**Hand-over note: visit to a survey-aircraft maker**

The customer is a specialist maker selling through dealers to surveyors and forestry offices. They need a fixed-wing survey drone that takes off and lands vertically, because their users work from clearings without a runway. Volume is 120 a year.

What they asked for:

- **Payload:** up to 2.5 kg, carried through 3.5 g pull-ups. The usual load is a 0.5 kg mapping camera looking down: body 74 × 100 × 43 mm, lens 52 mm across, four M3 holes at 52 × 76 mm.
- **Endurance:** 4 hours with that camera at about 20 m/s, including 4 minutes of hover. Airspeed reaches 30 m/s in descents.
- **Supply:** the 44.4 V, 18 Ah packs that dealers already stock and charge, each 212 × 90 × 63 mm and 2.8 kg. The number is ours to choose.
- **Mass and size:** take-off mass at most 17.5 kg, span at most 3.4 m. It travels in an estate car, so no packed piece may exceed 1.5 m.
- **Landing:** level touchdown at 0.8 m/s with the motors cut at contact, on mown grass, gravel or tarmac.
- **Field service:** packs changed by one person, without tools and with the wing left on.
- **Safety:** someone standing by the aircraft must be able to cut all propulsion without relying on the autopilot.
- **Weather:** 0 to 40 °C, full sun, dust and dew. They do not fly in rain.

Dealers want to sell at about €14,000 without camera and packs. That leaves roughly €7,000 to build each one.

The maker has a bonding and assembly shop, an electronics bench, a paint booth and a small machine shop. Regular suppliers cover composite lay-up, sheet forming, plastics moulding, casting, printing in several materials, sheet-metal work, extrusion, circuit boards and surface treatment.

The designer's answer:

**Loads that set the design**

I design the structure for 16 kg at 3.5 g: 16 × 9.81 × 3.5 = 549 N of lift. The full payload pulls with 2.5 × 9.81 × 3.5 = 86 N. Hover is sized at 15.5 kg.

**1. Four lift rotors and one pusher**

- Tilting rotors would save idle motors. But a rotor that hovers on about 40 N is far too large for a share of the roughly 7 N of cruise drag, and each tilt joint adds an actuator that must not fail.
- A tail-sitter needs no extra motors, but would stand a 3 m wing on edge in the wind.
- Separate drives cost about 1.3 kg carried idle. In return every motor is direct drive and nothing tilts.

**2. Two booms under the wing, inverted-V tail**

The booms stand at y = ±465 and carry both the rotors and the tail, which leaves the pod's end free for the pusher. The rotor discs clear the pusher's disc by about 85 mm. The middle of the rotors is at x = (257 − 500)/2 = −121.5, within a millimetre of where the aircraft should balance with the camera.

**3. A three-piece wing of 3.0 m**

- Two halves would each exceed 1.5 m once the joiner is counted, and would put the joint where bending is greatest.
- The centre piece is 1,270 mm wide, or 1,356 mm over its locking tongues.
- A 3.4 m span would raise the spar's bending moment by about 13%.
- Main spar, 22 × 18.1 carbon tube, with elliptical lift: 275 N × 0.64 m = 176 N m, over 566 mm³ = 310 MPa. The weight of booms, motors and wing relieves this to about 230 MPa.
- Joiner, 18 mm 6061 tube reamed to 14.2, with lift spread by area, which loads the panel more: 148 N × 0.39 m = 58 N m, over 351 mm³ = 165 MPa, against a yield of about 275.

**4. Formed shells instead of carbon lay-up**

There are 14 shells. At an assumed three hours each, lay-up takes 42 hours per aircraft, which the €7,000 does not allow. So the shells are thermoformed ASA, which stands sunlight, and bought carbon tubes carry the bending. Wing and tail skins are 0.48 mm, lined with 2 mm PMI foam and glass cloth; pod and nose are 1.15 mm. The price is more mass than carbon laminate, and liners that are still laid by hand.

**5. The pod hangs on the spars, not on the skins**

About 10.3 kg hangs below the wing with full payload, mostly on the front pair of latches: about 160 N each at 3.5 g, against 400 N rated. Two 3 mm 7075 beams threaded on both spars take it: 160 N × 122 mm = 19.5 N m, about 130 MPa beside the main spar's hole, against a yield of about 500. Four pegs locate the wing. The left ones enter round holes and the right ones slots, so scatter across the pod cannot jam them.

**6. Two packs on one sliding tray**

Cruise takes an estimated 5 A and hover 39 A. Four minutes of hover use 2.6 Ah. Two packs then leave (36 − 2.6)/5 = 6.7 h before any reserve. With one pack the aircraft is 2.8 kg lighter and takes about 4.2 A and 27 A, but that leaves only (18 − 1.8)/4.2 = 3.9 h, with no reserve at all. The nose comes off by two latches and exposes both plugs, and a thumb screw frees the tray. Its five holes, 12 mm apart, shift the packs by 48 mm to balance a heavy payload.

**7. Drives, axis by axis**

| Axis | Needs | Has |
|---|---|---|
| Front lift rotor, full payload | 41 N, 1.12 N m | 1.25 N m rated, 1.8 peak |
| Pusher in cruise | 222 W; 0.53 N m even at 4,000 rpm | 0.8 N m rated, 1.3 peak |
| Aileron, 587 × 40 mm | 0.26 N m with full 30 m/s pressure on one face | 0.6 N m rated, 1.0 peak |
| Ruddervator, 501 × 40 mm | less than the aileron | the same servo |

- Peak torque gives 41 × 1.8/1.12 = 66 N per rotor. An 18-inch rotor would need about 17% more hover power than the 21-inch one.
- Two bearings carry each motor shaft. Servo arms and horns are both 18 mm, so torque passes one to one.
- At 66 N the rear motor bends the 22 × 20 boom with 22 N m: about 110 MPa at the cable port, its weakest section.

**8. Landing on a leaf spring**

A three-toed 7075 spring gives 15 N/mm over 46 mm: 15 × 46²/2 = 16 J. Stopping 16 kg from 1 m/s takes 8 J, plus 7 J for the weight sinking. At 0.8 m/s the spring sinks about 39 mm: 5 J from the speed and 6 J from the weight. Its stress is then about 415 MPa, and 490 at full stroke, against a yield near 500.

A cellular buffer protects the rear leg, but it yields only 25 mm, and standing on the floor it would block the spring. So it hangs 21 mm clear: 21 + 25 = 46 mm leaves the spring its full stroke. Parked, the aircraft settles back on this buffer, one or two degrees nose up.

**9. Power, stop and leads**

- The power board switches the return of the five drives alone. A latching button on the pod, reached from the nose between the rotor discs, cuts them; the autopilot and servos stay live.
- All wing leads part at one blind-mate plug and each boom has another. The tail leads are plugged in by hand at the couplings.
- Aileron leads run behind the spar and tail leads inside the booms. Two hoses join the pitot tube to its sensor in the wing's front fairing.

**Making**

- Thermoformed and routed ASA: 14 shells. Sawn hollow ASA profile: four control surfaces.
- Sintered PA12: frames, fairings, tail cone, hatch, main leg, nacelles, ribs at joints and tail fittings. At 120 a year these shapes do not repay mould tools.
- Laser-cut birch plywood: plain ribs, webs and trays.
- Phenolic laminate, milled: rear leg, shelf, payload mount, servo covers.
- Four-layer FR4, varnished: power board.
- Aluminium: laser-cut plates, beams and spring; milled clamps and saddles; turned couplings and spinner; bent joiners; sawn tray rails.
- Bought: carbon tubes, motors, controllers, propellers, servos, latches, packs, avionics, connectors and fasteners.

**Assembly**

1. Form the skins and lay in their liners.
2. Thread beams and ribs on the spars, fit webs, leads and hoses, and close the wing.
3. Build the tail halves with their hinged surfaces, and join them at the ridge with two dowels and a bolt.
4. Bond frames, board tray and rails, close the pod round them, and fit legs, tail cone and cruise drive.
5. Bond the motor saddles with each plate's dowel in the boom, which sets the motor upright.
6. Clamp the booms under the wing, and latch the wing to the pod.
7. Slide in the packs, latch the nose, lock the outer panels, then plug in the tail and tighten its collars.
8. Check controls, stop button and balance; fit the propellers last.

For service, a controller comes out by two screws, and a boom by four screws and its collar.

**Check against the brief**

| Target | Verdict |
|---|---|
| 2.5 kg at 3.5 g | Worked above for main spar, joiner, beams and front latches. The panel spar bears as much where the joiner ends: 39 N m over 124 mm³ = 315 MPa. The supplier must state both tubes' strength before release; whole airframe to be tested |
| 4 h with camera | Estimate 6.7 h before reserve; to be tested |
| 44.4 V packs, camera pattern | Met: packs 90 mm wide in a 95 mm way; holes at 52 × 76 mm |
| Take-off ≤ 17.5 kg | Design figure 12.3 kg with camera, 14.3 with full payload. The piece-by-piece estimate is higher, about 15.5 with full payload; to be weighed |
| Span ≤ 3.4 m; packed piece ≤ 1.5 m | Met: 3.0 m; 1,356 mm |
| 0.8 m/s level touchdown | Worked above: the main spring alone takes 1 m/s at 16 kg, but only just. At 0.8 m/s it sinks about 39 mm of its 46, which presses the rear buffer by 39 − 21 = 18 mm of its 25. Drop tests on grass, gravel and tarmac must show how much deeper the tail sinks |
| Packs changed without tools, wing on | Met: two latches, two plugs, a thumb screw and two straps, all worked by hand |
| Independent stop | Not met yet: it works without the autopilot while its lead is whole, but the hand reaches it through a gap of about 120 mm between pod and turning rotor. The stop must be within reach from outside all propeller discs, and needs a second lead, with each lead proved by itself when the packs are plugged in. The nose tip lies about 230 mm from the blades, but the nose is off while the packs are plugged in: how the leads part there, and how each is then proved, has to be worked out |
| 30 m/s | Servo torque met; flutter to be tested |
| 0 to 40 °C and sun | Not met yet: in a long climb at 40 °C the cruise controller may soften the shell round it, so it needs larger fins or a limit on climb power. To be tested: sun and 3.5 g load the wing shell with an estimated 8 N/mm, and it buckles at 12. At 0 °C, the packs' capacity and their voltage in hover |
| Dust and dew | To be tested: the power board is varnished, the motors are unsealed |
| €7,000 build cost | Not costed; formed shells and tool-free nylon parts serve it. Suppliers' prices are needed before release |

**Weak spots**

- A broken stop-button lead leaves the drives running, so it is proved each time the packs are plugged in.
- A failed lift rotor in hover is not survivable. Take-off and landing must be commanded from outside a clear circle, its radius to be worked out from hover height and drift before the first hover.
- With full payload the wing works at a lift coefficient near 1.0 at 20 m/s, so the autopilot is then set to 23 m/s, where it is about 0.75.
- The side feet are only 349 mm apart, so a gust can tip the parked aircraft. Its weight lies 123 mm inside the line of two feet, and the lift of one wing half acts about 650 mm from it: 121 N × 123/650 = 23 N lifts a foot. At a lift coefficient of 1.2 on 0.32 m² that is a gust of 10 m/s, and with the packs out only 6.7 m/s. So it may stand untied in gusts up to 5 m/s; beyond that it must be tied down at both booms, to pegs or, on tarmac, to ballast. Just before take-off and just after landing it is untied, so either the feet must stand wider or the customer must agree to take off and land only in gusts up to 5 m/s, which is still to be asked.
- The pusher's tip passes 50 mm above the floor while the spring is unloaded, about 25 mm when the parked aircraft rests on its rear buffer, and 4 mm at the spring's full stroke, so the autopilot is set to stop it before landing. It may still touch grass, and an upright blade can touch the ground if the tail comes down first. It must therefore stop with its blades level, which needs a position sensor that the model lacks.
- The cruise controller may run 60 K above the air in a long climb. In 40 °C air that is 100 °C, about where the ASA shell round it softens, so it needs larger fins or a limit on climb power before release.

The model below does not have the new stop or the pusher's position sensor yet. Its release waits for both, and for the other open points above.

design.py (build123d, millimetres) builds the pieces and their assembly, and ends with product, the parts list, where each made piece names the folder of its shop programs. Part 1 of 5:

FILE: design.py
"""Twin-boom VTOL survey drone: four underslung lift rotors, one pusher, inverted-V tail.

x forward, y to the left, z up; the floor lies STANCE below the z = 0 of the sizes. Handed pieces are drawn for the left side and mirrored.
"""

import functools
import math

from build123d import *


LEFT, RIGHT = 1, -1
SIDES = (LEFT, RIGHT)
BOND = 0.1  # glue line
PLY, THIN_PLY = 3, 1.5  # ribs and webs
PRINT_WALL = 1.2

# ---------------------------------------------------------------- wing
SPAN = 3000
CHORD = 230
WING_Z = 247  # leading edge
INCIDENCE = 3
KINK_Y = 635  # joint of centre wing and outer panel
DIHEDRAL = 3.5
WING_FOIL, TIP_THICKENING = (0.12, 0.03), 0.06  # thickness and camber
EDGE = 0.64  # half the trailing edge
SKIN, SEAM = 0.48, 0.08  # SEAM: half the glue line between two halves of a shell
SKIN_SEAT = SKIN + 0.17  # liners and hard points lie so far under the outer face
# Wing and tail are sandwich shells: each skin is lined with 2 mm of foam and an inner face of glass cloth, which are cut away at the hard points.
# 40 K of sun press the wing's shell with 4 N/mm, and 3.5 g with 4 more; its widest bay buckles at 12.
LINER, LINER_ENDS, LINER_PLAY = 2.3, (-211, -222), 0.3  # it is feathered between these places, toward the trailing edge
CORE_SEAT = SKIN_SEAT + LINER + BOND  # plywood ribs and webs stand on the liners
PANEL_ROWS = [(0, CHORD), (150, 228), (300, 223), (450, 214), (560, 202), (655, 184), (735, 160), (790, 132), (830, 103), (868, 62)]  # station, chord
PANEL_LENGTH = round((SPAN / 2 - KINK_Y) / math.cos(math.radians(DIHEDRAL)))
CENTRE_END = KINK_Y - 2
PANEL_ROOT, PANEL_TIP = 3, PANEL_LENGTH - 3  # ends of the outer skins
# The main spar is high-modulus, with half its plies at 45 degrees for torsion. Alone it bears 230 MPa at 3.5 g and 16 kg.
SPAR_X, SPAR_Z = -80, 6.8
SPAR_D, SPAR_BORE, SPAR_HALF = 22, 18.1, KINK_Y - 6
REAR_SPAR_X, REAR_SPAR_D, REAR_SPAR_BORE = -150, 8, 6.1
JOINER_D, JOINER_WALL, JOINER_IN, JOINER_OUT, JOINER_BEND = 18, 2, 150, 140, 100
JOINER_PLUG, JOINER_SOCKET, JOINER_STRAIGHT = 17.9, 14.2, 4  # ground to slide in the main spar, from so far off the bend; reamed for the panel spar and its glue
PANEL_SPAR_D, PANEL_SPAR_FROM, PANEL_SPAR_LENGTH = 14, 10, 510
REAR_WEB, WEB_CROSSING = -144, 5  # the webs halve the bays behind the main spar, and cross the ribs at this height
TAPE, TAPE_LAP, RIB_NOSE = 0.3, 10.5, 12  # seam tape inside the leading edges: thickness, reach along the chord; the ribs begin behind it
BEAM_Y, BEAM, BEAM_ROOTS = 32, 3, (-16, -192)  # beams from the spars to the pod's latches; they leave the wing at these places, inside the fairings
BEAM_TIPS = [(50, 240, 250), (-318, 228, 234)]  # front and rear: x, bottom, top
POD_RIB = 24  # hard point beside each beam
POD_RIB_Y = BEAM_Y + BEAM / 2 + BOND + POD_RIB / 2
ROOT_BLEND = (7, 16)  # fillet of wing and pod: height on the pod, width on the wing
HARNESS_X, HARNESS_Z = -120.5, 7  # cable way through the centre wing
HARNESS_PORT, HOSE_X, HOSE_Z, HOSE_WAY = (40, 48), -53, 5, 12
GNSS, GNSS_X = (36, 36, 11), -40  # in the left end rib, far from all heavy current
LOCK_X, LOCK_Y, TONGUE, TONGUE_Z = -102, (14, 37), (14, 6), 9.3  # panel lock: places of its two screws; width, thickness and height of its tongue
END_RIB_DEPTH, ROOT_RIB_DEPTH, LOCK_DEPTH = 16, 20, LOCK_Y[1] + 9
LEAD_X, LEAD_PLUG = -126, (12, 12, 8)  # aileron lead and its plug at the joint
PITOT_Y, PITOT_D, PITOT_REACH = -190, 4, 88
PITOT_SEAT, PITOT_END, BARB, BARB_Y, HOSE = -26, -39, 2.4, 2, 3.5  # its shoulder, and the barbs for two hoses 2 x 3.5

# ---------------------------------------------------------------- control surfaces
FLAP_CHORD, FLAP_NOSE, FLAP_WALL = 40, 4.9, 0.6  # behind the hinge; one profile for all four
FLAP_GAP, SHROUD, WEB_X = 1.5, 3.5, 6.2  # play at each end, of which 45 K of warmth take 1.05 at most; skin edge and web ahead of the hinge
HINGE_D, HINGE_BUSH, BUSH_PLAY = 3, (4, 4), 0.03  # each flap swings on five bonded bushes: diameter, length; with the link's eyes it has 0.4 degrees of play
HINGE_BORE = HINGE_BUSH[0] + BOND
EYE_D, EYE_WIDTH, EYE_TENON, EYE_SLOT = 6.4, 4.5, 5.5, (5, 3.7)  # middle hinge; its slot in the flap: width, depth behind the hinge
HINGE_X, HINGE_Z = FLAP_CHORD - CHORD, 3.3
AILERON_FROM, AILERON_TO = 130, 720
AILERON_MID = (AILERON_FROM + AILERON_TO) / 2
AILERON_ARM = 370  # station of servo arm and horn
AILERON_DROOP = math.degrees(math.atan(HINGE_Z / FLAP_CHORD))
AILERON_THROW, RUDDERVATOR_THROW = 20, 25
SERVO_AT, ARM = (52, -2.8), 18  # servo shaft from the hinge; arm and horn
SERVO_CASE = (-7.5, 22.5, 4, 33, 5)  # x from, to, y from, to, half thickness
SERVO_SCREWS, COVER_SCREWS, SERVO_LUG = [(-11.2, 18), (26.2, 18)], [(-11.5, 7), (26.5, 7), (-11.5, 31), (26.5, 31)], 0.75
BAY = (-15.5, 30.5, -5, 36)  # servo frame and cover: x from, to, y from, to
COVER = 1
SERVO_LEAD_X = LEAD_X - HINGE_X - SERVO_AT[0]
PANEL_RIBS = {"Inner hinge rib": AILERON_FROM - PLY / 2, "Servo rib": AILERON_ARM - BAY[3] - PLY / 2, "Spar end rib": 510, "Outer hinge rib": AILERON_TO + PLY / 2}
PANEL_WEBS = {"Panel web": (-95, LOCK_DEPTH + BOND, AILERON_TO - BOND), "Short web": (REAR_WEB, ROOT_RIB_DEPTH + BOND, PANEL_RIBS["Servo rib"] - PLY / 2 - BOND)}  # x, from, to

# ---------------------------------------------------------------- booms and lift rotors
BOOM_Y, BOOM_Z = 465, 211
BOOM_D, BOOM_BORE = 22, 20
MOTOR_X = (257, -500)
BOOM_FRONT, BOOM_REAR = MOTOR_X[0] + 21, -614
BOOM_PORT, BOOM_PLUG = (30, 11), (6, 13, 22)  # cable port; heights of its plug's foot, the mating face and the socket's top
CLAMP_X, CLAMP_HALF = (-31, -165), 18  # half the width of the rib that they hang on
BOOM_PIN, PLATE_PIN_X = (3, 10), 9.5  # dowels in jig-drilled holes of the boom clock it in the front clamp, and each motor on it
CLAMP_WIDTH, CLAMP_RING, CLAMP_SEAT, CLAMP_FLANGE, CLAMP_HOLES = 12, 13.5, 21, 4, 17
CLAMP_LUG, CLAMP_DROP, CLAMP_PINCH, CLAMP_SLIT = 6.5, 20.5, 16, 1.5
SADDLE_X, SADDLE_Y, SADDLE_WIDTH, SADDLE_RING = 15, 16.5, 8, 12.6
SADDLE_FOOT, SADDLE_EAR, SADDLE_HALF, SADDLE_SLOT = 11.2, 5, 20.5, 10
MOTOR_PLATE, PLATE_D, MOTOR_CIRCLE = 4, 57.5, 25  # four M3 on a 25 circle
PLATE_EYE, PLATE_VENTS, VENT, COUNTERSINK = 12, 21.8, (11, 7.4), 6.8  # the phases pass one vent
GROMMET_WALL, GROMMET_SQUEEZE, GROMMET_LENGTH = 0.8, 0.15, 7.6
MOTOR_D, MOTOR_HEIGHT, MOTOR_STACK = 56, 25, 14  # with 2.5 kg in the nose, a front rotor hovers on 41 N and 1.12 N m
PROP_D, PROP_HUB, PROP_SCREWS, PROP_PLATE = 533, 6, 12, 2  # 21 inch; two M3 at 12
LIFT_BLADE = [(8, 18, 0, 0.26), (28, 22, 12, 0.22), (50, 40, 21, 0.12), (75, 54, 19, 0.08), (115, 51, 12.5, 0.07), (165, 41, 9, 0.07), (215, 29, 7, 0.07), (250, 19, 6, 0.08), (PROP_D / 2, 9, 5.5, 0.1)]  # radius, chord, pitch, thickness
# nacelles about the motor and boom axes: x, half width, bottom, widest line, top, fullness below
FRONT_NACELLE = [(-78, 12.3, -12.3, 0, 12.3, 2), (-60, 15, -14.5, -2, 12.7, 2.1), (-40, 23, -20, -7, 13.7, 2.5), (-20, 30, -25, -12, 15, 3), (0, 32.5, -26, -13, 15.6, 3.2), (20, 31, -26, -13, 14.8, 3), (40, 24, -24, -12, 10, 2.5), (55, 15.5, -20, -11, 3, 2.2), (63, 7.5, -15, -10, -3.5, 2), (65, 2, -11.5, -9.5, -7.5, 2)]
REAR_NACELLE = [(-98, 12.3, -12.3, 0, 12.3, 2), (-70, 13.5, -13.3, -1, 12.6, 2), (-45, 18, -16.5, -5, 13.3, 2.2), (-22, 28.5, -24, -13, 14.8, 3), (0, 32.5, -26, -15, 15.4, 3.2), (20, 28.5, -24, -13, 14.8, 3), (36, 17.5, -16.5, -5, 13.2, 2.2), (52, 12.3, -12.3, 0, 12.3, 2)]
SKIRT_DROP, SKIRT_BORE = 26, MOTOR_D + 3
INLET_X, INLET = 41, (16, 18)  # cooling air enters under the nacelle
ESC_Y, ESC, ESC_FLANGE, ESC_FINS = (317, 403), (26, 50, 11), (38, 74, 1.5), 4  # lift controllers, screwed in under the wing with their fins in the air
ESC_FRAME, ESC_WINDOW, ESC_SCREW_X = (44.6, 84, 5.5), (26.6, 70), 16  # the window leaves 10 mm for the leads at each end of the case

# ---------------------------------------------------------------- tail
TAIL_BOOM_D, TAIL_BOOM_BORE, TAIL_BOOM_END = 18, 16, -1038
THREAD_D, THREAD_PITCH, THREAD_LENGTH = 26, 1, 12  # coupling: M26 x 1
SPIGOT, CONE_D, CONE_TIP, CONE_LENGTH, PLUG_FLANGE, PLUG_BORE = 30, 21, 18, 8, (24, 3), 12
COLLAR_D, COLLAR_LENGTH, COLLAR_LIP = 30, 20.5, 4.5
O_RING, O_GROOVE = 1.5, (TAIL_BOOM_D + 2.4, 2)  # its drag on the tail boom keeps the collar from shaking loose; groove diameter and width
PLUG_X = BOOM_REAR - THREAD_LENGTH  # mouth of the socket's cone
TAIL_LEAD_PLUG, TAIL_LEAD_MOUTH = (8, 20, 7), 10  # diameter, length, engagement; it hangs on a coiled lead, and is turned to its key and plugged by hand
TAIL_BOOM_FRONT = PLUG_X - 0.5 - PLUG_FLANGE[1]
TAIL_CHORD, TAIL_FOIL = 171, (0.10, 0)
TAIL_NOSE = TAIL_CHORD - FLAP_CHORD
TAIL_SLOPE, TAIL_SWEEP = 35.5, 6.2
RIDGE_X = -1173  # where the two hinge lines meet
RIDGE_Z = BOOM_Z + BOOM_Y * math.tan(math.radians(TAIL_SLOPE))
RIDGE_RADIUS = 35
TAIL_FROM, TAIL_TO = 44, 548  # skins, along the hinge line
TAIL_MID = (TAIL_FROM + TAIL_TO) / 2
TAIL_ARM = TAIL_MID - (BAY[2] + BAY[3]) / 2
TAIL_RIBS = (TAIL_FROM + 140, TAIL_ARM + BAY[3] + PLY / 2, TAIL_TO - 110)
TAIL_SPAR_X, TAIL_SPAR_D, TAIL_SPAR_BOSS, TAIL_PLUG = 93, 8, 14.4, 12
TAIL_LEAD_X = SERVO_AT[0] + SERVO_LEAD_X
ROOT_FLARE, SLEEVE_D, SLEEVE_FRONT, SLEEVE_REAR = 14, 20.6, -958, -1155
RIDGE_PINS, RIDGE_PIN, RIDGE_PIN_DROP = (RIDGE_X + 82, RIDGE_X + 46), (6, 45), 3.5  # two dowels carry the bending across the ridge
RIDGE_SCREW_X, RIDGE_GRIP = RIDGE_X + 64, 7  # a through bolt keeps the halves together
RIDGE_MOUTH_Y, RIDGE_MOUTH = 23.5, (8.8, 12)  # an upright window gives the mouth of each bolt pocket blunt lips
RIDGE_CHORD_Z = RIDGE_Z - RIDGE_RADIUS * (1 / math.cos(math.radians(TAIL_SLOPE)) - 1)

# ---------------------------------------------------------------- pod
NOSE_X, POD_FRONT, POD_REAR, POD_TIP = 426, 180, -550, -692
THRUST_Z, SPIGOT_LENGTH = 194, 9  # the nose slips over the spigot of its frame
# x, half width, height of the middle, half height
POD_ROWS = [(NOSE_X, 0, 163, 0), (414, 24, 163, 23), (390, 41, 165, 40), (346, 58, 169, 56), (288, 70, 174, 68), (220, 78, 179, 78), (140, 82, 184, 82), (60, 81, 189, 81), (0, 79, 191, 80), (-100, 75, 192, 75),
            (-190, 70, 191, 69), (-310, 63, 187, 62), (-450, 52, 184, 52), (-530, 43, 184, 44), (-590, 34, 188, 35), (-640, 28, 193, 28), (POD_TIP, 25, THRUST_Z, 25)]
POD_FULL = 2.2
POD_WALL, CONE_WALL, GLUE_BED = 1.15, 1, 0.22  # the frames leave a thicker bed of glue at keel, crown and sides
POD_SEAT, BAND, FRAME_WEB = POD_WALL + BOND, 1.5, 2.5  # frames: depth under the outer face, rim, web
SEAM_Z, FAIRING_FRONT, FAIRING_SPLIT, FAIRING_REAR = 226, 110, -66, -365
HATCH_Z, HATCH_REAR, HATCH_SCREW_X = 212, -500, -374
LATCH_X, NOSE_LATCH_Z = (42, -310), 184
LATCH_PAD, LATCH_LONG, KEEPER_LONG = 15, 32, 15
LATCH_SCREWS, KEEPER_SCREWS = [(-11, 0), (-22, 0)], [(10.5, -3.2), (10.5, 3.2)]
PEG_D, PEG_LENGTH, PEG_IN = 5, 8, 7.5
PEG_HOLE, PEG_SLOT, POST_DEPTH = PEG_D + 0.3, PEG_D + 1.5, 15.5  # each left peg locates in a hole, each right one in a slot that lies across the pod
BULKHEAD = 4  # between two keepers
WING_PLUG_X, WING_PLUG, WING_PLUG_Z, WING_PLUG_NOSE = -338, (14, 48), (207, 219, 235), 6  # all leads of the wing part here: heights of the socket's foot, the mating face and the plug's top
SIDE_WAY, PACK_WAY = (55, 172, 8), (200, 6, 11)  # leads pass the frames beside the packs: y, z, diameter; above them the packs' own: z, width, height
LEG_FRAME_X, MID_FRAME_X, REAR_WEB_X = -78, -190, -320
# main leg and its root fairing: z, leading edge, trailing edge, thickness
LEG_ROWS = [(19, -76, -152, 46), (30, -73, -135, 38), (41, -70, -119, 27), (54, -65, -109, 24), (78, -57, -110, 29), (94, -45, -117, 35), (105, -17, -127, 47), (114, 0, -144, 62), (126, 6, -150, 74)]
LEG_JOINT_Z, LEG_TONGUE, LEG_BOLTS, LEG_BOLT_HALF = 78, (-104, -62, 16, 104), [(-98, 94), (-82, 87), (-68, 94)], 10.5  # tongue: x from, to, thickness, top
ROOT_SCREW_X, ROOT_SCREW_ANGLE, ROOT_BOSS = (-100, -56), 166, 5
ROOT_LAND = 1  # the root fairing's rim ends in an upright land, as a feather edge does not sinter
LEG_FRAME_ENDS = (ROOT_SCREW_X[0] - 12, ROOT_SCREW_X[1] + 12)
# seam tapes between the frames, and in the nose: x from, to, angle from the crown
POD_TAPES = {"Front bay tape": (LATCH_X[0] + 12, POD_FRONT - 23, 180), "Middle bay tape": (LEG_FRAME_ENDS[1] + 1, LATCH_X[0] - 12, 180), "Rear bay tape": (MID_FRAME_X + 11, LEG_FRAME_ENDS[0] - 1, 180),
             "Board bay tape": (LATCH_X[1] + 8, MID_FRAME_X - 11, 180), "Tail bay tape": (POD_REAR + 28, HATCH_SCREW_X - 9, 180), "Front deck tape": (FAIRING_FRONT + 1, POD_FRONT - 23, 0), "Rear deck tape": (POD_REAR + 15, HATCH_REAR - 10, 0)}
NOSE_TAPES = {"Nose tape": (POD_FRONT + 23, NOSE_X - 12, 0), "Chin tape": (320, NOSE_X - 12, 180)}
# The three toes are tapered leaf springs on rubber buffers: 15 N/mm together, and 46 mm of stroke, which hold 16 J at 700 N and 490 MPa, just short of a set.
SKID, TOE_LENGTH, TOE_ANGLE, TOE_BEND, TOE_TIP = 3, 145, 16, 15, 14
SKID_Z = LEG_ROWS[0][0] - SKID
SKID_X, SKID_HALF, SIDE_TOE, SIDE_FOOT_X, FRONT_TOE, FRONT_TOE_X = -114, 31, 56, -150, 46, -60  # middle of the plate, the toes' widths and where they are bent
FOOT_D, FOOT_BASE = 15, 2  # a dome on a short base
STANCE = round(TOE_BEND + (FOOT_BASE - TOE_BEND) * math.cos(math.radians(TOE_ANGLE)) + TOE_LENGTH * math.sin(math.radians(TOE_ANGLE)) + FOOT_D / 2 - SKID_Z, 2)
SKID_SCREWS = [(x, j * 10.5) for x in (-93, -119) for j in SIDES]
REAR_LEG, REAR_LEG_TOP, REAR_LEG_ROOT, REAR_LEG_WAIST, REAR_LEG_FOOT = 6, 167, (-608, -562), (-608, -581), (-622, -593)
REAR_BUFFER, SHOE, SHOE_SOLE = (28, 36), 26, 10  # the rear leg ends in a cellular buffer, which takes 3 J in 25 mm; its shoe's height and sole
REAR_GAP = 21  # the buffer hangs so far above the floor, which leaves the toes their full 46 mm
SHOE_AT = Pos(sum(REAR_LEG_FOOT) / 2, 0, REAR_BUFFER[1] + REAR_GAP - STANCE)
CONE_SCREW_X, CONE_SCREWS = POD_REAR - 7, (0, 100, 260)
SCOOP_X, SCOOP_ANGLE, SCOOP_ROWS = -574, 62, [(0, 0, 13, 10), (-20, 0, 11.5, 8), (-54, -1.5, 5, 2.5)]  # x, lift, half width, height
# Both packs are strapped on one tray, which slides out of two rails at the front when the nose is off. A thumb screw enters one of its holes, to set the balance.
RAIL, RAIL_Y, RAIL_Z, RAIL_ENDS = (5, 5.5, 1), 52, 148, (POD_FRONT - 4, -230)  # channel: width, height, wall; its back and its underside
TRAY, TRAY_HALF, SILL_Z, WAY_HALF = PLY, RAIL_Y - RAIL[2] - 0.5, 146.5, 47.5  # the frames are open above the sill
TRAY_Z = RAIL_Z + RAIL[2]
TRAY_LOCK_X, TRAY_LOCK_Z, TRAY_STEP, TRAY_HOLES, TRAY_GRIP = 181, 140, 12, 5, 22  # the grip stands out before the packs
# Balance: the rotors' middle is at x = -121, the neutral point near -165. With the mapping camera the tray stands foremost, as drawn,
# and the aircraft balances at -121; with 2.5 kg in the nose it goes back to its last hole, and the aircraft balances at -86.
BATTERY, BATTERY_X, PACK_OUTLET, OUTLET = (212, 90, 63), (116, -98), (70, 31), (16, 20, 7)
PACK_TAPE, TAPE_X, TAPE_Y = (360, 14, 2), sum(BATTERY_X) / 2, 37.5
PACK_Z = TRAY_Z + TRAY + PACK_TAPE[2]
STRAP_X, STRAP = (BATTERY_X[0] - 30, BATTERY_X[1] - 10), (20, 1.5)
BOARD, BOARD_X, BOARD_LIFT, BOARD_HOLES = (92, 84, 1.6), -300, 6, (41.5, 31.5)
BOARD_TRAY_Z, BOARD_TRAY_HALF, BOARD_TRAY_ENDS = 144, 38, (MID_FRAME_X + 6, BOARD_X - BOARD[0] / 2 - 2)
BOARD_Z = BOARD_TRAY_Z + PLY + BOARD_LIFT
PACK_PADS, DRIVE_SOCKETS = [(30, 18), (30, -18)], [(1, 13), (1, -13), (1, 0)]  # on the board: solder holes for the packs' leads; XT60 for left boom, right boom, cruise
XT90, XT60 = (21, 10, 15, 10.9, 4), (15.6, 8.2, 11, 7.2, 4.5)  # length, width, height, pitch, hole in the board
PACK_PLUS, DRIVE_PLUS = -1, 1  # the end, along x, at which each pack's pair of holes and every XT60 has its plus pole
LOGIC_SOCKET, SERVO_SOCKET, PAYLOAD_SOCKET, STOP_SOCKET = (-7, 30.5), (-7, -30.5), (14, -30.5), (42, 0)
NOSE_WEB_X, PACK_SOCKET_AT = POD_FRONT - 10, (60, 207)  # the packs plug into the nose frame, one on each side: y, z
NOSE_PLUG, NOSE_PLUG_TIP = (10, 16, 16), 6  # the payload's leads part as the nose comes off: width, height and length of each half
SHELF_Z, SHELF_FRONT, SHELF_REAR, SHELF_HALF = 165, -372, POD_REAR + 3, (42, 26)
PILOT_X, DAMPERS, SHELF_KNEE = -415, (20, 13), -474
# The cruise controller is screwed into the pod's left side, with its fins along the air: 2 K/W, so 14 K in cruise and 60 K in a long climb.
CRUISE_ESC_X, CRUISE_ESC_Z, CRUISE_ESC_SINK, CRUISE_FINS = -490, 185, 3, (7, 4, 8)  # depth of its seat; count, pitch and height of the fins
RADIO_AT, RECEIVER_AT = (-431, -27.5), (PILOT_X, 29.5)  # beside the autopilot, under the hatch
MOUNT, MOUNT_Z, MOUNT_FRONT, MOUNT_SCREWS, CAMERA_X = 4, 140, 319, (208, 234), 285
MOUNT_Y = 30
CAMERA_SCREWS, LENS_D, PORT_Z, PORT_RADIUS = (26, 38), 52, 113, 90  # the port is an arc seen from the side
BUTTON_X, BUTTON_Z = 124, NOSE_LATCH_Z  # stop button, reached from the nose, between the rotor discs
AERIAL_X, AERIAL_ANGLE, AERIAL_LEAN, AERIAL_LENGTH = -478, -33, (14, -6), 178
FIREWALL_X, FIREWALL, FIREWALL_ARM, FIREWALL_SCREWS, FIREWALL_LUG = -652, 3, 10, 19.5, (14, 7.2)  # a cross, which the thrust presses on four lugs of the cone
CRUISE_D, CRUISE_LENGTH, PUSHER_D, PUSHER_HUB, PUSHER_TURN, PUSHER_SENSE = 42, 47, 356, 10, 35, -1  # 14 inch
PUSHER_BLADE = [(7, 16, 30, 0.42), (25, 19, 42, 0.3), (50, 27, 41, 0.16), (85, 31, 30, 0.11), (125, 25, 21, 0.09), (160, 15, 17, 0.09), (PUSHER_D / 2, 6, 15, 0.14)]
SPINNER_D, SPINNER_LENGTH, SPINNER_TAP = 18, 21, 11
TOMMY_D, TOMMY_Z = 2.5, 12.5  # cross hole to tighten the spinner by
DRIVE_PIN_D, DRIVE_PIN_Y = 2.5, 7  # two pins of the hub drive the propeller, so no torque reaches the spinner
LOCK_WASHER, CRUISE_SHAFT = (13.5, 6.5, 1.8), CRUISE_LENGTH + PUSHER_HUB + 10  # the wedge-lock washer locks the spinner to the pinned propeller

# ---------------------------------------------------------------- frames of the airframe
WING = Pos(0, 0, WING_Z) * Rot(0, -INCIDENCE, 0)
PANEL = WING * Pos(0, KINK_Y, SPAR_Z) * Rot(DIHEDRAL, 0, 0) * Pos(0, 0, -SPAR_Z)
TAIL = Pos(RIDGE_X, 0, RIDGE_Z) * Rot(-TAIL_SLOPE, 0, 0) * Rot(0, 0, -TAIL_SWEEP)  # y along the hinge line, from ridge to boom
BOOM = Pos(0, BOOM_Y, BOOM_Z)
ALONG_X, ALONG_Y, UPSIDE_DOWN = Rot(0, 90, 0), Rot(-90, 0, 0), Rot(180, 0, 0)  # where a piece's z goes
UPRIGHT = Rot(90, 0, 0)  # a flat rib stood up in the xz plane
ACROSS = Plane.YZ.location  # a flat piece stood up in the yz plane
MOTOR_HOLES = [(MOTOR_CIRCLE / 2 * math.cos(a), MOTOR_CIRCLE / 2 * math.sin(a)) for a in map(math.radians, (45, 135, 225, 315))]
SADDLE_HOLES = [(i * SADDLE_X, j * SADDLE_Y) for i in SIDES for j in SIDES]
FIREWALL_HOLES = [(x * FIREWALL_SCREWS * 2 / MOTOR_CIRCLE, y * FIREWALL_SCREWS * 2 / MOTOR_CIRCLE) for x, y in MOTOR_HOLES]
ON_FLOOR = (Align.CENTER, Align.CENTER, Align.MIN)


# ================================================================ helpers
def sided(place, side):
    """A place on the left side, or its twin on the right."""
    p, flip = Plane(place), lambda v: Vector(v.X, side * v.Y, v.Z)
    return Plane(flip(p.origin), flip(p.x_dir), flip(p.z_dir)).location


def handed(shape, side):
    return shape if side == LEFT else shape.mirror(Plane.XZ)


def spot(place, x=0, y=0, z=0):
    return (place * Pos(x, y, z)).position


def block(x0, x1, y0, y1, z0, z1, at=Location()):
    return Solid.make_box(x1 - x0, y1 - y0, z1 - z0, Plane(at * Pos(x0, y0, z0)))


def rod(at, d, z0, z1):
    """A cylinder along the z axis of a place."""
    return Solid.make_cylinder(d / 2, z1 - z0, Plane(at * Pos(0, 0, z0)))


def taper(at, d0, d1, z0, z1):
    return Solid.make_cone(d0 / 2, d1 / 2, z1 - z0, Plane(at * Pos(0, 0, z0)))


def slab(at, length, width, radius, z0, z1):
    """A rectangle with round corners, drawn along the z axis of a place."""
    outline = Wire.make_rect(length, width)
    return Solid.extrude(Face(outline.fillet_2d(radius, outline.vertices())), (0, 0, z1 - z0)).moved(at * Pos(0, 0, z0))


def cut(*tools):
    for tool in tools:
        add(tool, mode=Mode.SUBTRACT)


def fuse(*solids):
    for solid in solids:
        add(solid)


def blend(rows, u):
    """The row at u, on curves that pass through the given rows and never overshoot them."""
    steps = [b[0] - a[0] for a, b in zip(rows, rows[1:])]
    rates = [[(q - p) / h for p, q in zip(a[1:], b[1:])] for a, b, h in zip(rows, rows[1:], steps)]
    slopes = [rates[0], *([2 * p * q / (p + q) if p * q > 0 else 0 for p, q in zip(a, b)] for a, b in zip(rates, rates[1:])), rates[-1]]
    k = sum(r[0] < u for r in rows[1:-1])
    h, t = steps[k], (u - rows[k][0]) / steps[k]
    return [(1 + 2 * t) * (1 - t) ** 2 * a + t * (1 - t) ** 2 * h * p + t * t * (3 - 2 * t) * b + t * t * (t - 1) * h * q for a, b, p, q in zip(rows[k][1:], rows[k + 1][1:], slopes[k], slopes[k + 1])]


def spread(a, b, count):
    return [a + (b - a) * k / (count - 1) for k in range(count)]


def curve(points):
    return Edge.make_spline(points, parameters=list(range(len(points))))


def ring(points):
    return Wire([Edge.make_spline(points, periodic=True, parameters=list(range(len(points) + 1)))])


def between(a, b):
    """The closed outline of two curves that run side by side."""
    ends = [Edge.make_line(p, q) for p, q in ((a[-1], b[-1]), (b[0], a[0])) if (p - q).length > 1e-6]
    return Wire([curve(a), *ends[:1], curve(b[::-1]), *ends[1:]])


def oval(angle, full):
    """A point of the unit superellipse, at an angle from its top."""
    s, c = math.sin(math.radians(angle)), math.cos(math.radians(angle))
    r = (abs(s) ** full + abs(c) ** full) ** (-1 / full)
    return r * s, r * c


def inside(surface, x, angle, inset):
    """The point of a section across x that lies inset under a surface, and the outward normal there."""
    normal = (surface(x, angle + 0.1) - surface(x, angle - 0.1)).cross(surface(x - 0.02, angle) - surface(x + 0.02, angle)).normalized()
    flat = Vector(0, normal.Y, normal.Z)
    return surface(x, angle) - flat * (inset / flat.length**2), normal


def flank(surface, x, inset=0.0, start=0, bed=0.0):
    """Half a section across x: the left one from crown to keel, or, from 180, the right one back up."""
    at = lambda angle: inside(surface, x, angle, inset + bed * math.cos(math.radians(2 * angle)) ** 2)[0]
    ways = [(at(a + 0.05) - at(a - 0.05)) * 150 for a in (start, start + 180)]
    return Edge.make_spline([at(a) for a in spread(start, start + 180, 13)], ways, parameters=list(range(13)), scale=False)


def hull(surface, stations, inset=0.0, bed=0.0):
    return Solid.make_loft([Wire([flank(surface, x, inset, start, bed) for start in (0, 180)]) for x in stations])


# ================================================================ aerofoils
def foil(chord, shape, face, inset=0.0, start=0.0, end=1.0, nose=0.0, y=0.0, count=15):
    """Points of the upper (face 1) or lower (-1) side of a four-digit section, between two fractions of the chord."""
    thick, camber = shape

    def at(t):
        f = t * t
        half = 5 * thick * chord * (0.2969 * t - 0.126 * f - 0.3516 * f**2 + 0.2843 * f**3 - 0.1036 * f**4) + EDGE * t
        return Vector(nose - f * chord, y, camber * chord * (1 - ((f - 0.4) / (0.4 if f < 0.4 else 0.6)) ** 2) + face * half)

    points = []
    for t in spread(math.sqrt(start), math.sqrt(end), count):
        way = (at(t + 1e-4) - at(t - 1e-4)).normalized()
        points.append(at(t) - Vector(way.Z, 0, -way.X) * (face * inset))
    return points


def panel_chord(station):
    return blend(PANEL_ROWS, station)[0]


def wing_side(face, y, inset=0.0, station=0.0, start=0.0, rear=-CHORD, count=15):
    """One side of the wing at y, as far back as x = rear; the trailing edge is straight from tip to tip."""
    chord = panel_chord(station)
    return foil(chord, (WING_FOIL[0] + TIP_THICKENING * (1 - chord / CHORD) ** 2, WING_FOIL[1]), face, inset, start, (chord - CHORD - rear) / chord, chord - CHORD, y, count)


def tail_side(face, y, inset=0.0, start=0.0, rear=-FLAP_CHORD, count=15):
    return foil(TAIL_CHORD, TAIL_FOIL, face, inset, start, (TAIL_NOSE - rear) / TAIL_CHORD, TAIL_NOSE, y, count)


def prism(side_of, y0, y1, **how):
    """A length of wing or tail of one section."""
    return Solid.extrude(Face(between(side_of(1, y0, **how), side_of(-1, y0, **how))), (0, y1 - y0, 0))


def skin_section(side_of, face, y, **how):
    return between(*([Vector(nose.X, y, face * SEAM), *rest] for nose, *rest in (side_of(face, y, inset, **how) for inset in (0, SKIN))))


def rib_face(side_of, inset=CORE_SEAT, **how):
    """A rib's outline in arcs, lying flat."""
    upper, lower = ([Vector(p.X, p.Z) for p in side_of(face, 0, inset, count=17, **how)] for face in (1, -1))
    arcs = [Edge.make_three_point_arc(*points[k:k + 3]) for points in (upper[::-1], lower) for k in range(0, len(points) - 2, 2)]
    return Face(Wire([*arcs[:8], Edge.make_line(upper[0], lower[0]), *arcs[8:], Edge.make_line(lower[-1], upper[-1])]))


def liner_section(side_of, face, y, chord, ends=LINER_ENDS, **how):
    """A liner's section, from behind the seam tape to the ends of its inner and its outer face."""
    return between(*(side_of(face, y, inset, start=RIB_NOSE / chord, rear=end, **how) for inset, end in zip((SKIN_SEAT + LINER, SKIN_SEAT), ends)))


def liner_gap(x0, x1, y0, y1):
    return block(x0 - LINER_PLAY, x1 + LINER_PLAY, y0 - LINER_PLAY, y1 + LINER_PLAY, -30, 30)


def wing_height(face, x, inset=0.0, station=0.0):
    return wing_side(face, 0, inset, station, rear=x, count=2)[-1].Z


def tape_section(side_of, y, nose, **how):
    """The seam tape's section round a leading edge at x = nose."""
    round_nose = lambda inset: side_of(-1, y, inset, rear=nose - TAPE_LAP, count=7, **how)[:0:-1] + side_of(1, y, inset, rear=nose - TAPE_LAP, count=7, **how)
    return between(round_nose(SKIN_SEAT), round_nose(SKIN_SEAT + TAPE))


def crossing(at, thickness, way):
    """In a sketch: the slot of a half joint, open upward (way 1) or downward, for a sheet of that thickness."""
    width, length = thickness + 2 * BOND, 30
    return Pos(at, WEB_CROSSING + way * ((length - width) / 2 - BOND)) * SlotOverall(length, width, 90, mode=Mode.PRIVATE)


def spar_web(x, stations, ribs, tapered):
    """A web between the liners at x, slotted for the ribs that it crosses"""
    edge = lambda face: [(y, face * min(face * wing_height(face, x + j * THIN_PLY / 2, CORE_SEAT - (0.03 if tapered else 0.05), y * tapered) for j in SIDES)) for y in stations]
    with BuildPart() as web:
        with BuildSketch():
            Polygon(*edge(-1), *edge(1)[::-1], align=None)
            cut(*(crossing(y, PLY, -1) for y in ribs if stations[0] < y < stations[-1]))
        extrude(amount=THIN_PLY / 2, both=True)
    return web.part


def span_hole(x, z, d, y0=-60, y1=60):
    return rod(Pos(x, 0, z) * ALONG_Y, d, y0, y1)


# ================================================================ centre wing
BOSS_D, CONDUIT = 9, (BOOM_PORT[0] + 2.4, BOOM_PORT[1] + 2.4)
TO_WING = WING.inverse()
CLAMP_SEATS = [TO_WING * Pos(x, j * CLAMP_HOLES, BOOM_Z + CLAMP_SEAT) for x in CLAMP_X for j in SIDES]  # about one boom
PORT_X = spot(WING, HARNESS_X).X
HARNESS_WAY = (26, 12)
BOOM_RIB_REAR, END_RIB_REAR = -182, -200
CENTRE_WEBS = {"Rear web": (POD_RIB_Y + POD_RIB / 2, BOOM_Y - CLAMP_HALF), "Outer rear web": (BOOM_Y + CLAMP_HALF, KINK_Y - END_RIB_DEPTH)}  # from hard point to hard point
ESC_TILT = math.degrees(math.atan2(wing_height(-1, HARNESS_X - ESC_SCREW_X) - wing_height(-1, HARNESS_X + ESC_SCREW_X), 2 * ESC_SCREW_X))
ESC_SEATS = [Pos(HARNESS_X, s * y, wing_height(-1, HARNESS_X, SKIN_SEAT + 0.03)) * Rot(0, ESC_TILT, 0) for s in SIDES for y in ESC_Y]
# openings of the lower skin: x, y, length, width, corner radius
CENTRE_OPENINGS = [(HARNESS_X, 0, *HARNESS_PORT, 10), *((HARNESS_X, s * y, ESC_FLANGE[0] + 0.8, ESC_FLANGE[1] + 0.8, 3.4) for s in SIDES for y in ESC_Y),
                   *((HARNESS_X, s * BOOM_Y, CONDUIT[0] + 2, CONDUIT[1] + 1, 6) for s in SIDES)]
BOSS_OPENINGS = [(round(spot(seat, z=5).X, 1), s * BOOM_Y + seat.position.Y) for s in SIDES for seat in CLAMP_SEATS]
# notches in both skins, likewise: for the pitot, for its hoses, and for both ends of the pod beams
CENTRE_NOTCHES = [(2, PITOT_Y, 8.8, 5, 1.6), (-2, 0, 12, 18, 1.6), *((x, s * BEAM_Y, 2 * abs(x - root) + 4, BEAM + 0.8, 1.6) for s in SIDES for x, root in zip((-6, -213), BEAM_ROOTS))]


def centre_skin(face):
    with BuildPart() as skin:
        add(Solid.make_loft([skin_section(wing_side, face, s * CENTRE_END) for s in SIDES], ruled=True))
        cut(*(slab(Pos(x, y), length, width, r, -20, 20) for x, y, length, width, r in CENTRE_NOTCHES))
        if face < 0:
            cut(*(slab(Pos(x, y), length, width, r, -20, 20) for x, y, length, width, r in CENTRE_OPENINGS))
            cut(*(rod(Pos(x, y), BOSS_D + 2, -20, 20) for x, y in BOSS_OPENINGS))
    return skin.part


def make_centre_upper_skin():
    return centre_skin(1)


def make_centre_lower_skin():
    return centre_skin(-1)


def make_centre_liner(face, side):  # from the pod beam outward; the main spar is bonded along it
    y0, y1 = BEAM_Y + BEAM / 2 + LINER_PLAY, CENTRE_END - LINER_PLAY
    with BuildPart() as liner:
        extrude(Face(liner_section(wing_side, face, y0, CHORD)), y1 - y0, dir=(0, 1, 0))
        cut(liner_gap(BEAM_ROOTS[1], 0, 0, POD_RIB_Y + POD_RIB / 2), liner_gap(BOOM_RIB_REAR, 0, BOOM_Y - CLAMP_HALF, BOOM_Y + CLAMP_HALF), liner_gap(END_RIB_REAR, 0, KINK_Y - END_RIB_DEPTH, KINK_Y))
        if face < 0:
            cut(liner_gap(HARNESS_X - ESC_FRAME[0] / 2, HARNESS_X + ESC_FRAME[0] / 2, ESC_Y[0] - ESC_FRAME[1] / 2, BOOM_Y))
        elif side == LEFT:  # over the front of the satellite receiver's pocket
            cut(liner_gap(GNSS_X + 8, 0, KINK_Y - GNSS[1] - 3, KINK_Y))
    return handed(liner.part, side)


def make_centre_web(name):
    y0, y1 = CENTRE_WEBS[name]
    return spar_web(REAR_WEB, (y0 + BOND, y1 - BOND), (), False)


def make_centre_tape(side):
    y0, y1 = BEAM_Y + BEAM, KINK_Y - END_RIB_DEPTH - 0.5
    with BuildPart() as tape:
        extrude(Face(tape_section(wing_side, y0 if side == LEFT else -y1, 0)), y1 - y0, dir=(0, 1, 0))
        if side == RIGHT:
            cut(block(-20, 5, -PITOT_D / 2 - 0.5, PITOT_D / 2 + 0.5, -PITOT_D / 2 - 0.5, 20, Pos(0, PITOT_Y)))
    return tape.part


def box_rib(half, wall, rear):
    """A hollow hard point, with a sleeve round each spar."""
    with BuildPart() as rib:
        add(prism(wing_side, -half, half, inset=SKIN_SEAT, start=RIB_NOSE / CHORD, rear=rear))
        cut(prism(wing_side, wall - half, half - wall, inset=SKIN_SEAT + PRINT_WALL, start=(RIB_NOSE + 2) / CHORD, rear=rear + 2))
        fuse(span_hole(SPAR_X, SPAR_Z, SPAR_D + 3, -half, half), span_hole(REAR_SPAR_X, SPAR_Z, REAR_SPAR_D + 3, -half, half))
        fuse(prism(wing_side, -half, half, inset=SKIN_SEAT + 0.3, start=-(SPAR_X + 8) / CHORD, rear=SPAR_X - 8))
        cut(span_hole(SPAR_X, SPAR_Z, SPAR_D + 2 * BOND), span_hole(REAR_SPAR_X, SPAR_Z, REAR_SPAR_D + 2 * BOND), span_hole(HOSE_X, HOSE_Z, HOSE_WAY), span_hole(-175, 4, 5))
    return rib.part


def make_pod_rib():  # bonded to a pod beam, it leads that beam's moment into spars and skins
    with BuildPart() as rib:
        add(box_rib(POD_RIB / 2, PRINT_WALL, BEAM_ROOTS[1]))
        cut(slab(Pos(HARNESS_X, 0, HARNESS_Z) * ALONG_Y, HARNESS_WAY[0], HARNESS_WAY[1] - 2, 4, -30, 30))
    return rib.part


def make_pod_beam():  # threaded on both spars; each tip carries a bulkhead with two keepers. 130 MPa at the main spar at 3.5 g; drawn lying flat
    flat = lambda x, z: tuple(spot(WING, x, 0, z))[::2]
    (x0, bottom0, top0), (x1, bottom1, top1) = BEAM_TIPS
    upper, lower = ([flat(x, wing_height(face, x, SKIN_SEAT)) for x in spread(*BEAM_ROOTS, 17)] for face in (1, -1))
    with BuildPart() as beam:
        with BuildSketch() as outline:
            Polygon((x0, bottom0), (x0, top0), (x0 - 16, top0), *upper, (x1 + 16, top1), (x1, top1), (x1, bottom1), (x1 + 16, bottom1), *lower[::-1], align=None)
            fillet(outline.vertices().filter_by(lambda v: v.X in (x0, x1)), 2)
            for x, z, d in ((SPAR_X, SPAR_Z, SPAR_D + 2 * BOND), (REAR_SPAR_X, SPAR_Z, REAR_SPAR_D + 2 * BOND), (HOSE_X, HOSE_Z, HOSE_WAY + 2)):
                with Locations(flat(x, z)):
                    Circle(d / 2, mode=Mode.SUBTRACT)
            with Locations(flat(HARNESS_X, HARNESS_Z)):  # both ways are wider than the pod rib's, so that leads and hoses lie on nylon
                RectangleRounded(HARNESS_WAY[0] + 2, HARNESS_WAY[1], 5, INCIDENCE, mode=Mode.SUBTRACT)
        extrude(amount=BEAM / 2, both=True)
    return beam.part


def make_boom_rib():  # hard point of the boom clamps, with the cable duct down to the boom
    duct = TO_WING * Pos(PORT_X, 0, BOOM_Z)
    with BuildPart() as rib:
        add(box_rib(CLAMP_HALF, 2, BOOM_RIB_REAR))
        fuse(*(rod(seat, BOSS_D, 0, 15) for seat in CLAMP_SEATS), slab(duct, *CONDUIT, 6, 8, 28))
        cut(slab(duct, *BOOM_PORT, 4.8, 0, 30), rod(duct * ALONG_X, BOOM_D + 0.4, -30, 30), *(rod(seat, 4, -1, 9) for seat in CLAMP_SEATS))
        cut(slab(Pos(HARNESS_X, 0, HARNESS_Z) * ALONG_Y, *HARNESS_WAY, 3, -30, 30))
    return rib.part


def make_controller_frame():  # bonded on the lower skin, round its opening
    length, width, height = ESC_FRAME
    with BuildPart() as frame:
        fuse(slab(Location(), length, width, 3, 0, 1.5), slab(Location(), ESC_WINDOW[0] + 4, ESC_WINDOW[1] + 4, 4, 0, 4), slab(Location(), length - 4, 8, 2, 0, height))
        cut(slab(Location(), *ESC_WINDOW, 2, 0, height), *(rod(Pos(i * ESC_SCREW_X, 0), 1.7, 0, height) for i in SIDES))
    return frame.part


LOCKS = [Pos(LOCK_X, y, 15.5) for y in LOCK_Y]  # seats of the lock screws, in the panel
GNSS_SEAT = Pos(GNSS_X, -GNSS[1] / 2 - 1, HOSE_Z - GNSS[2] / 2)  # in the end rib
TO_PANEL = PANEL.inverse() * WING * Pos(0, KINK_Y, 0)  # the end rib's frame, seen from the panel


def plug_pocket(y0, y1, at=Location()):
    return block(-LEAD_PLUG[0] / 2 - BOND, LEAD_PLUG[0] / 2 + BOND, y0, y1, -LEAD_PLUG[2] / 2 - BOND, LEAD_PLUG[2] / 2 + BOND, at * Pos(LEAD_X, 0, SPAR_Z))


def make_end_rib(side):  # closes the centre wing and carries the lock's tongue
    flange, deep = CENTRE_END - KINK_Y + BOND, -END_RIB_DEPTH
    with BuildPart() as rib:
        add(prism(wing_side, flange, 0))
        add(prism(wing_side, deep, flange, inset=SKIN_SEAT + 0.02, rear=END_RIB_REAR))
        cut(prism(wing_side, deep - 1, flange - 0.5, inset=SKIN_SEAT + 1.2, start=0.03, rear=-62), prism(wing_side, deep - 1, flange - 0.5, inset=SKIN_SEAT + 1.2, start=0.69, rear=END_RIB_REAR + 3))
        add(block(LOCK_X - TONGUE[0] / 2, LOCK_X + TONGUE[0] / 2, 0, LOCK_Y[1] + 6, TONGUE_Z - TONGUE[1] / 2, TONGUE_Z + TONGUE[1] / 2))
        chamfer(rib.faces().sort_by(Axis.Y)[-1].edges(), 1)
        cut(span_hole(SPAR_X, SPAR_Z, SPAR_D + 2 * BOND, -20, SPAR_HALF - KINK_Y + BOND), span_hole(SPAR_X, SPAR_Z, JOINER_D + 0.6), taper(Pos(SPAR_X, 0, SPAR_Z) * ALONG_Y, JOINER_D, JOINER_D + 2.4, -1, 0.2))
        cut(span_hole(REAR_SPAR_X, SPAR_Z, REAR_SPAR_D + 2 * BOND, -20, SPAR_HALF - KINK_Y + BOND), span_hole(REAR_SPAR_X, SPAR_Z, 6.3), taper(Pos(REAR_SPAR_X, 0, SPAR_Z) * ALONG_Y, 6, 8.4, -1, 0.2))
        cut(plug_pocket(-20, 1), *(rod(TO_PANEL.inverse() * at, 4.3, -20, 0) for at in LOCKS))
        if side == LEFT:  # pocket of the satellite receiver, which the panel shuts
            x, y, z = GNSS[0] / 2 + 0.3, GNSS[1] / 2, GNSS[2] + 0.5
            add(block(-x - 2, x + PRINT_WALL, -y - 2, y, -2, z + PRINT_WALL, GNSS_SEAT))
            cut(block(-x, x, -y - BOND, y + 2, 0, z, GNSS_SEAT), span_hole(HOSE_X + 3, HOSE_Z, 8, -2 * y - 4, -y))
    return handed(rib.part, side)


def make_pitot_block():
    with BuildPart() as holder:
        add(prism(wing_side, -7, 7, inset=CORE_SEAT, start=RIB_NOSE / CHORD, rear=-30))
        cut(rod(ALONG_X, 8.4, -35, PITOT_SEAT))
        cut(rod(ALONG_X, PITOT_D + 2 * BOND, -30, 5))
    return holder.part


# ================================================================ outer panels
PANEL_STATIONS = [PANEL_ROOT + (PANEL_TIP - PANEL_ROOT) * (1 - (1 - u) * (1.15 - u) / 1.15) for u in spread(0, 1, 20)]
AILERON_BAY = (-CHORD - 10, HINGE_X + SHROUD, AILERON_FROM, AILERON_TO)  # cut from both skins: x from, to, y from, to
BAY_MIDDLE, BAY_SIZE = ((BAY[0] + BAY[1]) / 2, (BAY[2] + BAY[3]) / 2), (BAY[1] - BAY[0], BAY[3] - BAY[2])
WINDOW = (BAY_SIZE[0] + 0.8, BAY_SIZE[1] + 0.8, 3.4)
PANEL_WINDOW = (HINGE_X + SERVO_AT[0] + BAY_MIDDLE[0], AILERON_ARM - BAY_MIDDLE[1])
LOCK_OPENING, LOCK_HALF, TIP_PLUG, TRIM_RADIUS = 9, 9.5, 10, 1.6


@functools.cache
def panel_skin(face):
    x0, x1, y0, y1 = AILERON_BAY
    with BuildPart() as skin:
        add(Solid.make_loft([skin_section(wing_side, face, s, station=s) for s in PANEL_STATIONS]))
        cut(slab(Pos((x0 + x1) / 2, (y0 + y1) / 2), x1 - x0, y1 - y0, TRIM_RADIUS, -30, 30))
        cut(*([rod(Pos(LOCK_X, y), LOCK_OPENING, 0, 30) for y in LOCK_Y] if face > 0 else [slab(Pos(*PANEL_WINDOW), *WINDOW, -30, 0)]))
    return skin.part

def make_panel_skin(face, side):
    return handed(panel_skin(face), side)


@functools.cache
def panel_liner(face):
    with BuildPart() as liner:
        add(Solid.make_loft([liner_section(wing_side, face, s, panel_chord(s), station=s) for s in PANEL_STATIONS]))
        add(block(-CHORD, 10, ROOT_RIB_DEPTH + LINER_PLAY, PANEL_TIP - TIP_PLUG - LINER_PLAY, -30, 30), mode=Mode.INTERSECT)
        cut(liner_gap(LOCK_X - LOCK_HALF, LOCK_X + LOCK_HALF, 0, LOCK_DEPTH), liner_gap(-CHORD, HINGE_X + WEB_X + PLY, AILERON_FROM - PLY, AILERON_TO + PLY))
        if face < 0:
            cut(slab(Pos(*PANEL_WINDOW), *WINDOW, -30, 30))
    return liner.part


def make_panel_liner(face, side):
    return handed(panel_liner(face), side)


def make_root_rib(side):  # its flange fills the wedge of the dihedral
    flange, deep = PANEL_ROOT - BOND, ROOT_RIB_DEPTH
    with BuildPart() as rib:
        add(prism(wing_side, -3, flange))
        add(prism(wing_side, flange, deep, inset=SKIN_SEAT, station=LOCK_DEPTH, rear=END_RIB_REAR))
        add(prism(wing_side, deep, LOCK_DEPTH, inset=SKIN_SEAT + 0.05, station=LOCK_DEPTH, start=-(LOCK_X + LOCK_HALF) / CHORD, rear=LOCK_X - LOCK_HALF, count=5))
        cut(block(-250, 10, -10, BOND, -30, 40, TO_PANEL))
        cut(prism(wing_side, flange + 0.5, deep + 1, inset=SKIN_SEAT + 1.2, start=0.03, rear=-64), prism(wing_side, flange + 0.5, deep + 1, inset=SKIN_SEAT + 1.2, start=0.69, rear=-185))
        cut(block(LOCK_X - TONGUE[0] / 2 - 0.3, LOCK_X + TONGUE[0] / 2 + 0.3, -1, LOCK_Y[1] + 7, TONGUE_Z - TONGUE[1] / 2 - 0.15, TONGUE_Z + TONGUE[1] / 2 + 0.15, TO_PANEL))
        cut(*(rod(at, d, z0, z1) for at in LOCKS for d, z0, z1 in ((8.2, 0, 10), (4.3, -16, 0), (5, -25, -14.5))))
        cut(span_hole(SPAR_X, SPAR_Z, JOINER_D + 0.3), span_hole(HINGE_X, HINGE_Z, HINGE_D + 2 * BOND), plug_pocket(-1, 30, TO_PANEL))
        cut(span_hole(REAR_SPAR_X, SPAR_Z, 6 + 2 * BOND, -1, 18).moved(TO_PANEL))
    return handed(rib.part, side)


def make_panel_rib(name):
    station = PANEL_RIBS[name]
    hinge, chord, step = "hinge" in name, panel_chord(station + PLY / 2), HINGE_X + WEB_X + PLY / 2
    with BuildPart() as rib:
        with BuildSketch() as outline:
            add(rib_face(wing_side, station=station + PLY / 2, start=RIB_NOSE / chord, rear=HINGE_X if hinge else HINGE_X + WEB_X + PLY))
            if hinge:  # behind the liners it reaches the skins
                add(rib_face(wing_side, SKIN_SEAT - 0.03, station=station + PLY / 2, start=(chord - CHORD - step) / chord, rear=HINGE_X - 24))
                fillet(outline.vertices().filter_by(lambda v: abs(v.X - step) < 0.5).sort_by(Axis.Y)[1:-1], 1)
                with Locations((HINGE_X, HINGE_Z)):
                    Circle(HINGE_D / 2 + BOND, mode=Mode.SUBTRACT)
            if station < PANEL_SPAR_FROM + PANEL_SPAR_LENGTH:
                with Locations((SPAR_X, SPAR_Z)):
                    Circle((JOINER_D if station < JOINER_OUT else PANEL_SPAR_D) / 2 + BOND, mode=Mode.SUBTRACT)
            with Locations((LEAD_X + 8, 4)):
                SlotOverall(28, 10, mode=Mode.SUBTRACT)
            cut(*(crossing(x, THIN_PLY, 1) for x, y0, y1 in PANEL_WEBS.values() if y0 < station < y1))
        extrude(amount=PLY / 2, both=True)
    return rib.part


def make_panel_web(name):
    x, y0, y1 = PANEL_WEBS[name]
    return spar_web(x, spread(y0, y1, 9), PANEL_RIBS.values(), True)


def make_panel_tape(side):
    y0, y1 = ROOT_RIB_DEPTH + 0.5, PANEL_TIP - TIP_PLUG - 0.5
    with BuildPart() as tape:
        add(Solid.make_loft([tape_section(wing_side, s, panel_chord(s) - CHORD, station=s) for s in PANEL_STATIONS]))
        add(block(-CHORD, 10, y0, y1, -20, 20), mode=Mode.INTERSECT)
    return handed(tape.part, side)


def make_aileron_web():
    edges = [[(s, wing_side(face, 0, SKIN_SEAT - 0.03, s, rear=HINGE_X + WEB_X)[-1].Z) for s in spread(AILERON_FROM, AILERON_TO, 5)] for face in (1, -1)]
    with BuildPart() as web:
        with BuildSketch():
            Polygon(*edges[1], *edges[0][::-1], align=None)
            with Locations((AILERON_MID, HINGE_Z)):
                SlotOverall(EYE_TENON + 2 * BOND, EYE_WIDTH + 2 * BOND, 90, mode=Mode.SUBTRACT)
        extrude(amount=PLY / 2, both=True)
    return web.part


def make_tip_cap(side):
    section = lambda s, **how: between(*(wing_side(face, s, station=s, **how) for face in (1, -1)))
    flange = PANEL_TIP + BOND
    with BuildPart() as cap:
        add(Solid.make_loft([section(flange), section(PANEL_LENGTH)]))
        add(Solid.make_loft([section(s, inset=SKIN_SEAT, start=0.08, rear=-214) for s in (flange - TIP_PLUG, flange)]))
    return handed(cap.part, side)


# ================================================================ control surfaces and their drives
AILERON_LENGTH, RUDDERVATOR_LENGTH = AILERON_TO - AILERON_FROM - 2 * FLAP_GAP, TAIL_TO - TAIL_FROM - 2 * FLAP_GAP
FLAP_WEDGE = math.degrees(math.asin((FLAP_NOSE - EDGE) / FLAP_CHORD))  # half the angle of the trailing edge


def flap_section():
    """Hollow profile about the hinge: round nose, flat sides, hinge tube on a web."""
    def outline(inset, rear):
        r, a = FLAP_NOSE - inset, math.radians(FLAP_WEDGE)
        touch, half = Vector(-r * math.sin(a), r * math.cos(a)), (r - rear * math.sin(a)) / math.cos(a)
        below = Vector(touch.X, -touch.Y)
        return Face(Wire([Edge.make_three_point_arc(below, (r, 0), touch), *Wire.make_polygon([touch, (-rear, half), (-rear, -half), below], close=False).edges()]))

    with BuildSketch() as section:
        add(outline(0, FLAP_CHORD))
        add(outline(FLAP_WALL, FLAP_CHORD - 7), mode=Mode.SUBTRACT)
        Circle(HINGE_BORE / 2 + FLAP_WALL)
        Rectangle(FLAP_WALL, 2 * FLAP_NOSE - FLAP_WALL)
        Circle(HINGE_BORE / 2, mode=Mode.SUBTRACT)
    return section.sketch


def make_flap(length):
    with BuildPart() as flap:
        extrude(flap_section(), length / 2, both=True)
        cut(block(-EYE_SLOT[1], 10, -10, 10, -EYE_SLOT[0] / 2, EYE_SLOT[0] / 2))
    return flap.part


def make_hinge_eye():  # carries the hinge rod at the middle of a flap; its tenon is bonded in the web
    with BuildPart() as eye:
        with BuildSketch(Plane.XZ):
            Circle(EYE_D / 2)
            Rectangle(WEB_X, EYE_D, align=(Align.MIN, Align.CENTER))
            Circle(HINGE_BORE / 2, mode=Mode.SUBTRACT)
        extrude(amount=EYE_WIDTH / 2, both=True)
        with BuildSketch(Plane.YZ.offset(WEB_X)):
            SlotOverall(EYE_TENON, EYE_WIDTH, 90)
        extrude(amount=PLY)
    return eye.part


def make_horn():
    under = Rot(0, FLAP_WEDGE, 0) * Pos(0, 0, -FLAP_NOSE - BOND)  # the flap's flat lower side
    with BuildPart() as horn:
        with BuildSketch(Plane.XZ):
            Polygon((-19, -3.6), (-2, -5.6), (3, -ARM + 1), (-2, -ARM - 2.2), align=None)
            with Locations((0, -ARM)):
                Circle(3.2)
        extrude(amount=1, both=True)
        add(block(-21, -1.5, -6, 6, -1.2, 0, under))
        cut(span_hole(0, -ARM, 2.2))
    return horn.part


def make_servo_frame(side):  # about the servo's shaft and arm
    x0, x1, y0, y1, half = SERVO_CASE
    with BuildPart() as frame:
        add(slab(Pos(*BAY_MIDDLE), *BAY_SIZE, 3, -half, half + PRINT_WALL))
        cut(block(x0 - 0.2, x1 + 0.2, y0 - 0.2, y1 + 0.2, -half, half), block(BAY[0] + 3, BAY[1] - 3, BAY[2] + 1.5, y0 - 1.5, -half, half), block(-6, 6, 0, y0, -half, half))
        cut(block(BAY[0] + 1, BAY[1] - 1, SERVO_SCREWS[0][1] - 3.2, SERVO_SCREWS[0][1] + 3.2, -half, SERVO_LUG), block(SERVO_LEAD_X - 3, SERVO_LEAD_X + 3, y1, BAY[3], -half, half))
        cut(*(rod(Pos(x, y), 1.7, -half, half + PRINT_WALL) for x, y in SERVO_SCREWS + COVER_SCREWS))
    return handed(frame.part, side)


def make_servo_cover():
    with BuildPart() as cover:
        with BuildSketch():
            with Locations(BAY_MIDDLE):
                RectangleRounded(*BAY_SIZE, 3)
            SlotOverall(18, 3.4, mode=Mode.SUBTRACT)
            with Locations(*COVER_SCREWS):
                Circle(1.2, mode=Mode.SUBTRACT)
        extrude(amount=COVER / 2, both=True)
    return cover.part


def make_servo():  # thin wing servo 30 x 29 x 10 with flat lugs
    x0, x1, y0, y1, half = SERVO_CASE
    with BuildPart() as case:
        add(block(x0, x1, y0, y1, -half, half))
        add(block(SERVO_SCREWS[0][0] - 3, SERVO_SCREWS[1][0] + 3, SERVO_SCREWS[0][1] - 3, SERVO_SCREWS[0][1] + 3, -SERVO_LUG, SERVO_LUG))
        cut(span_hole(0, 0, 5.1, 0, y0 + 6), *(rod(Pos(x, y), 2.4, -half, half) for x, y in SERVO_SCREWS))
    return case.part


def make_servo_arm():  # output shaft with its metal arm
    with BuildPart() as arm:
        with BuildSketch(Plane.XZ):
            Circle(4)
            Polygon((-3.5, 0), (-2.5, -ARM), (2.5, -ARM), (3.5, 0), align=None)
            with Locations((0, -ARM)):
                Circle(2.5)
                Circle(1, mode=Mode.SUBTRACT)
        extrude(amount=1, both=True)
        add(span_hole(0, 0, 5, 0, SERVO_CASE[2] + 5.9))
    return arm.part
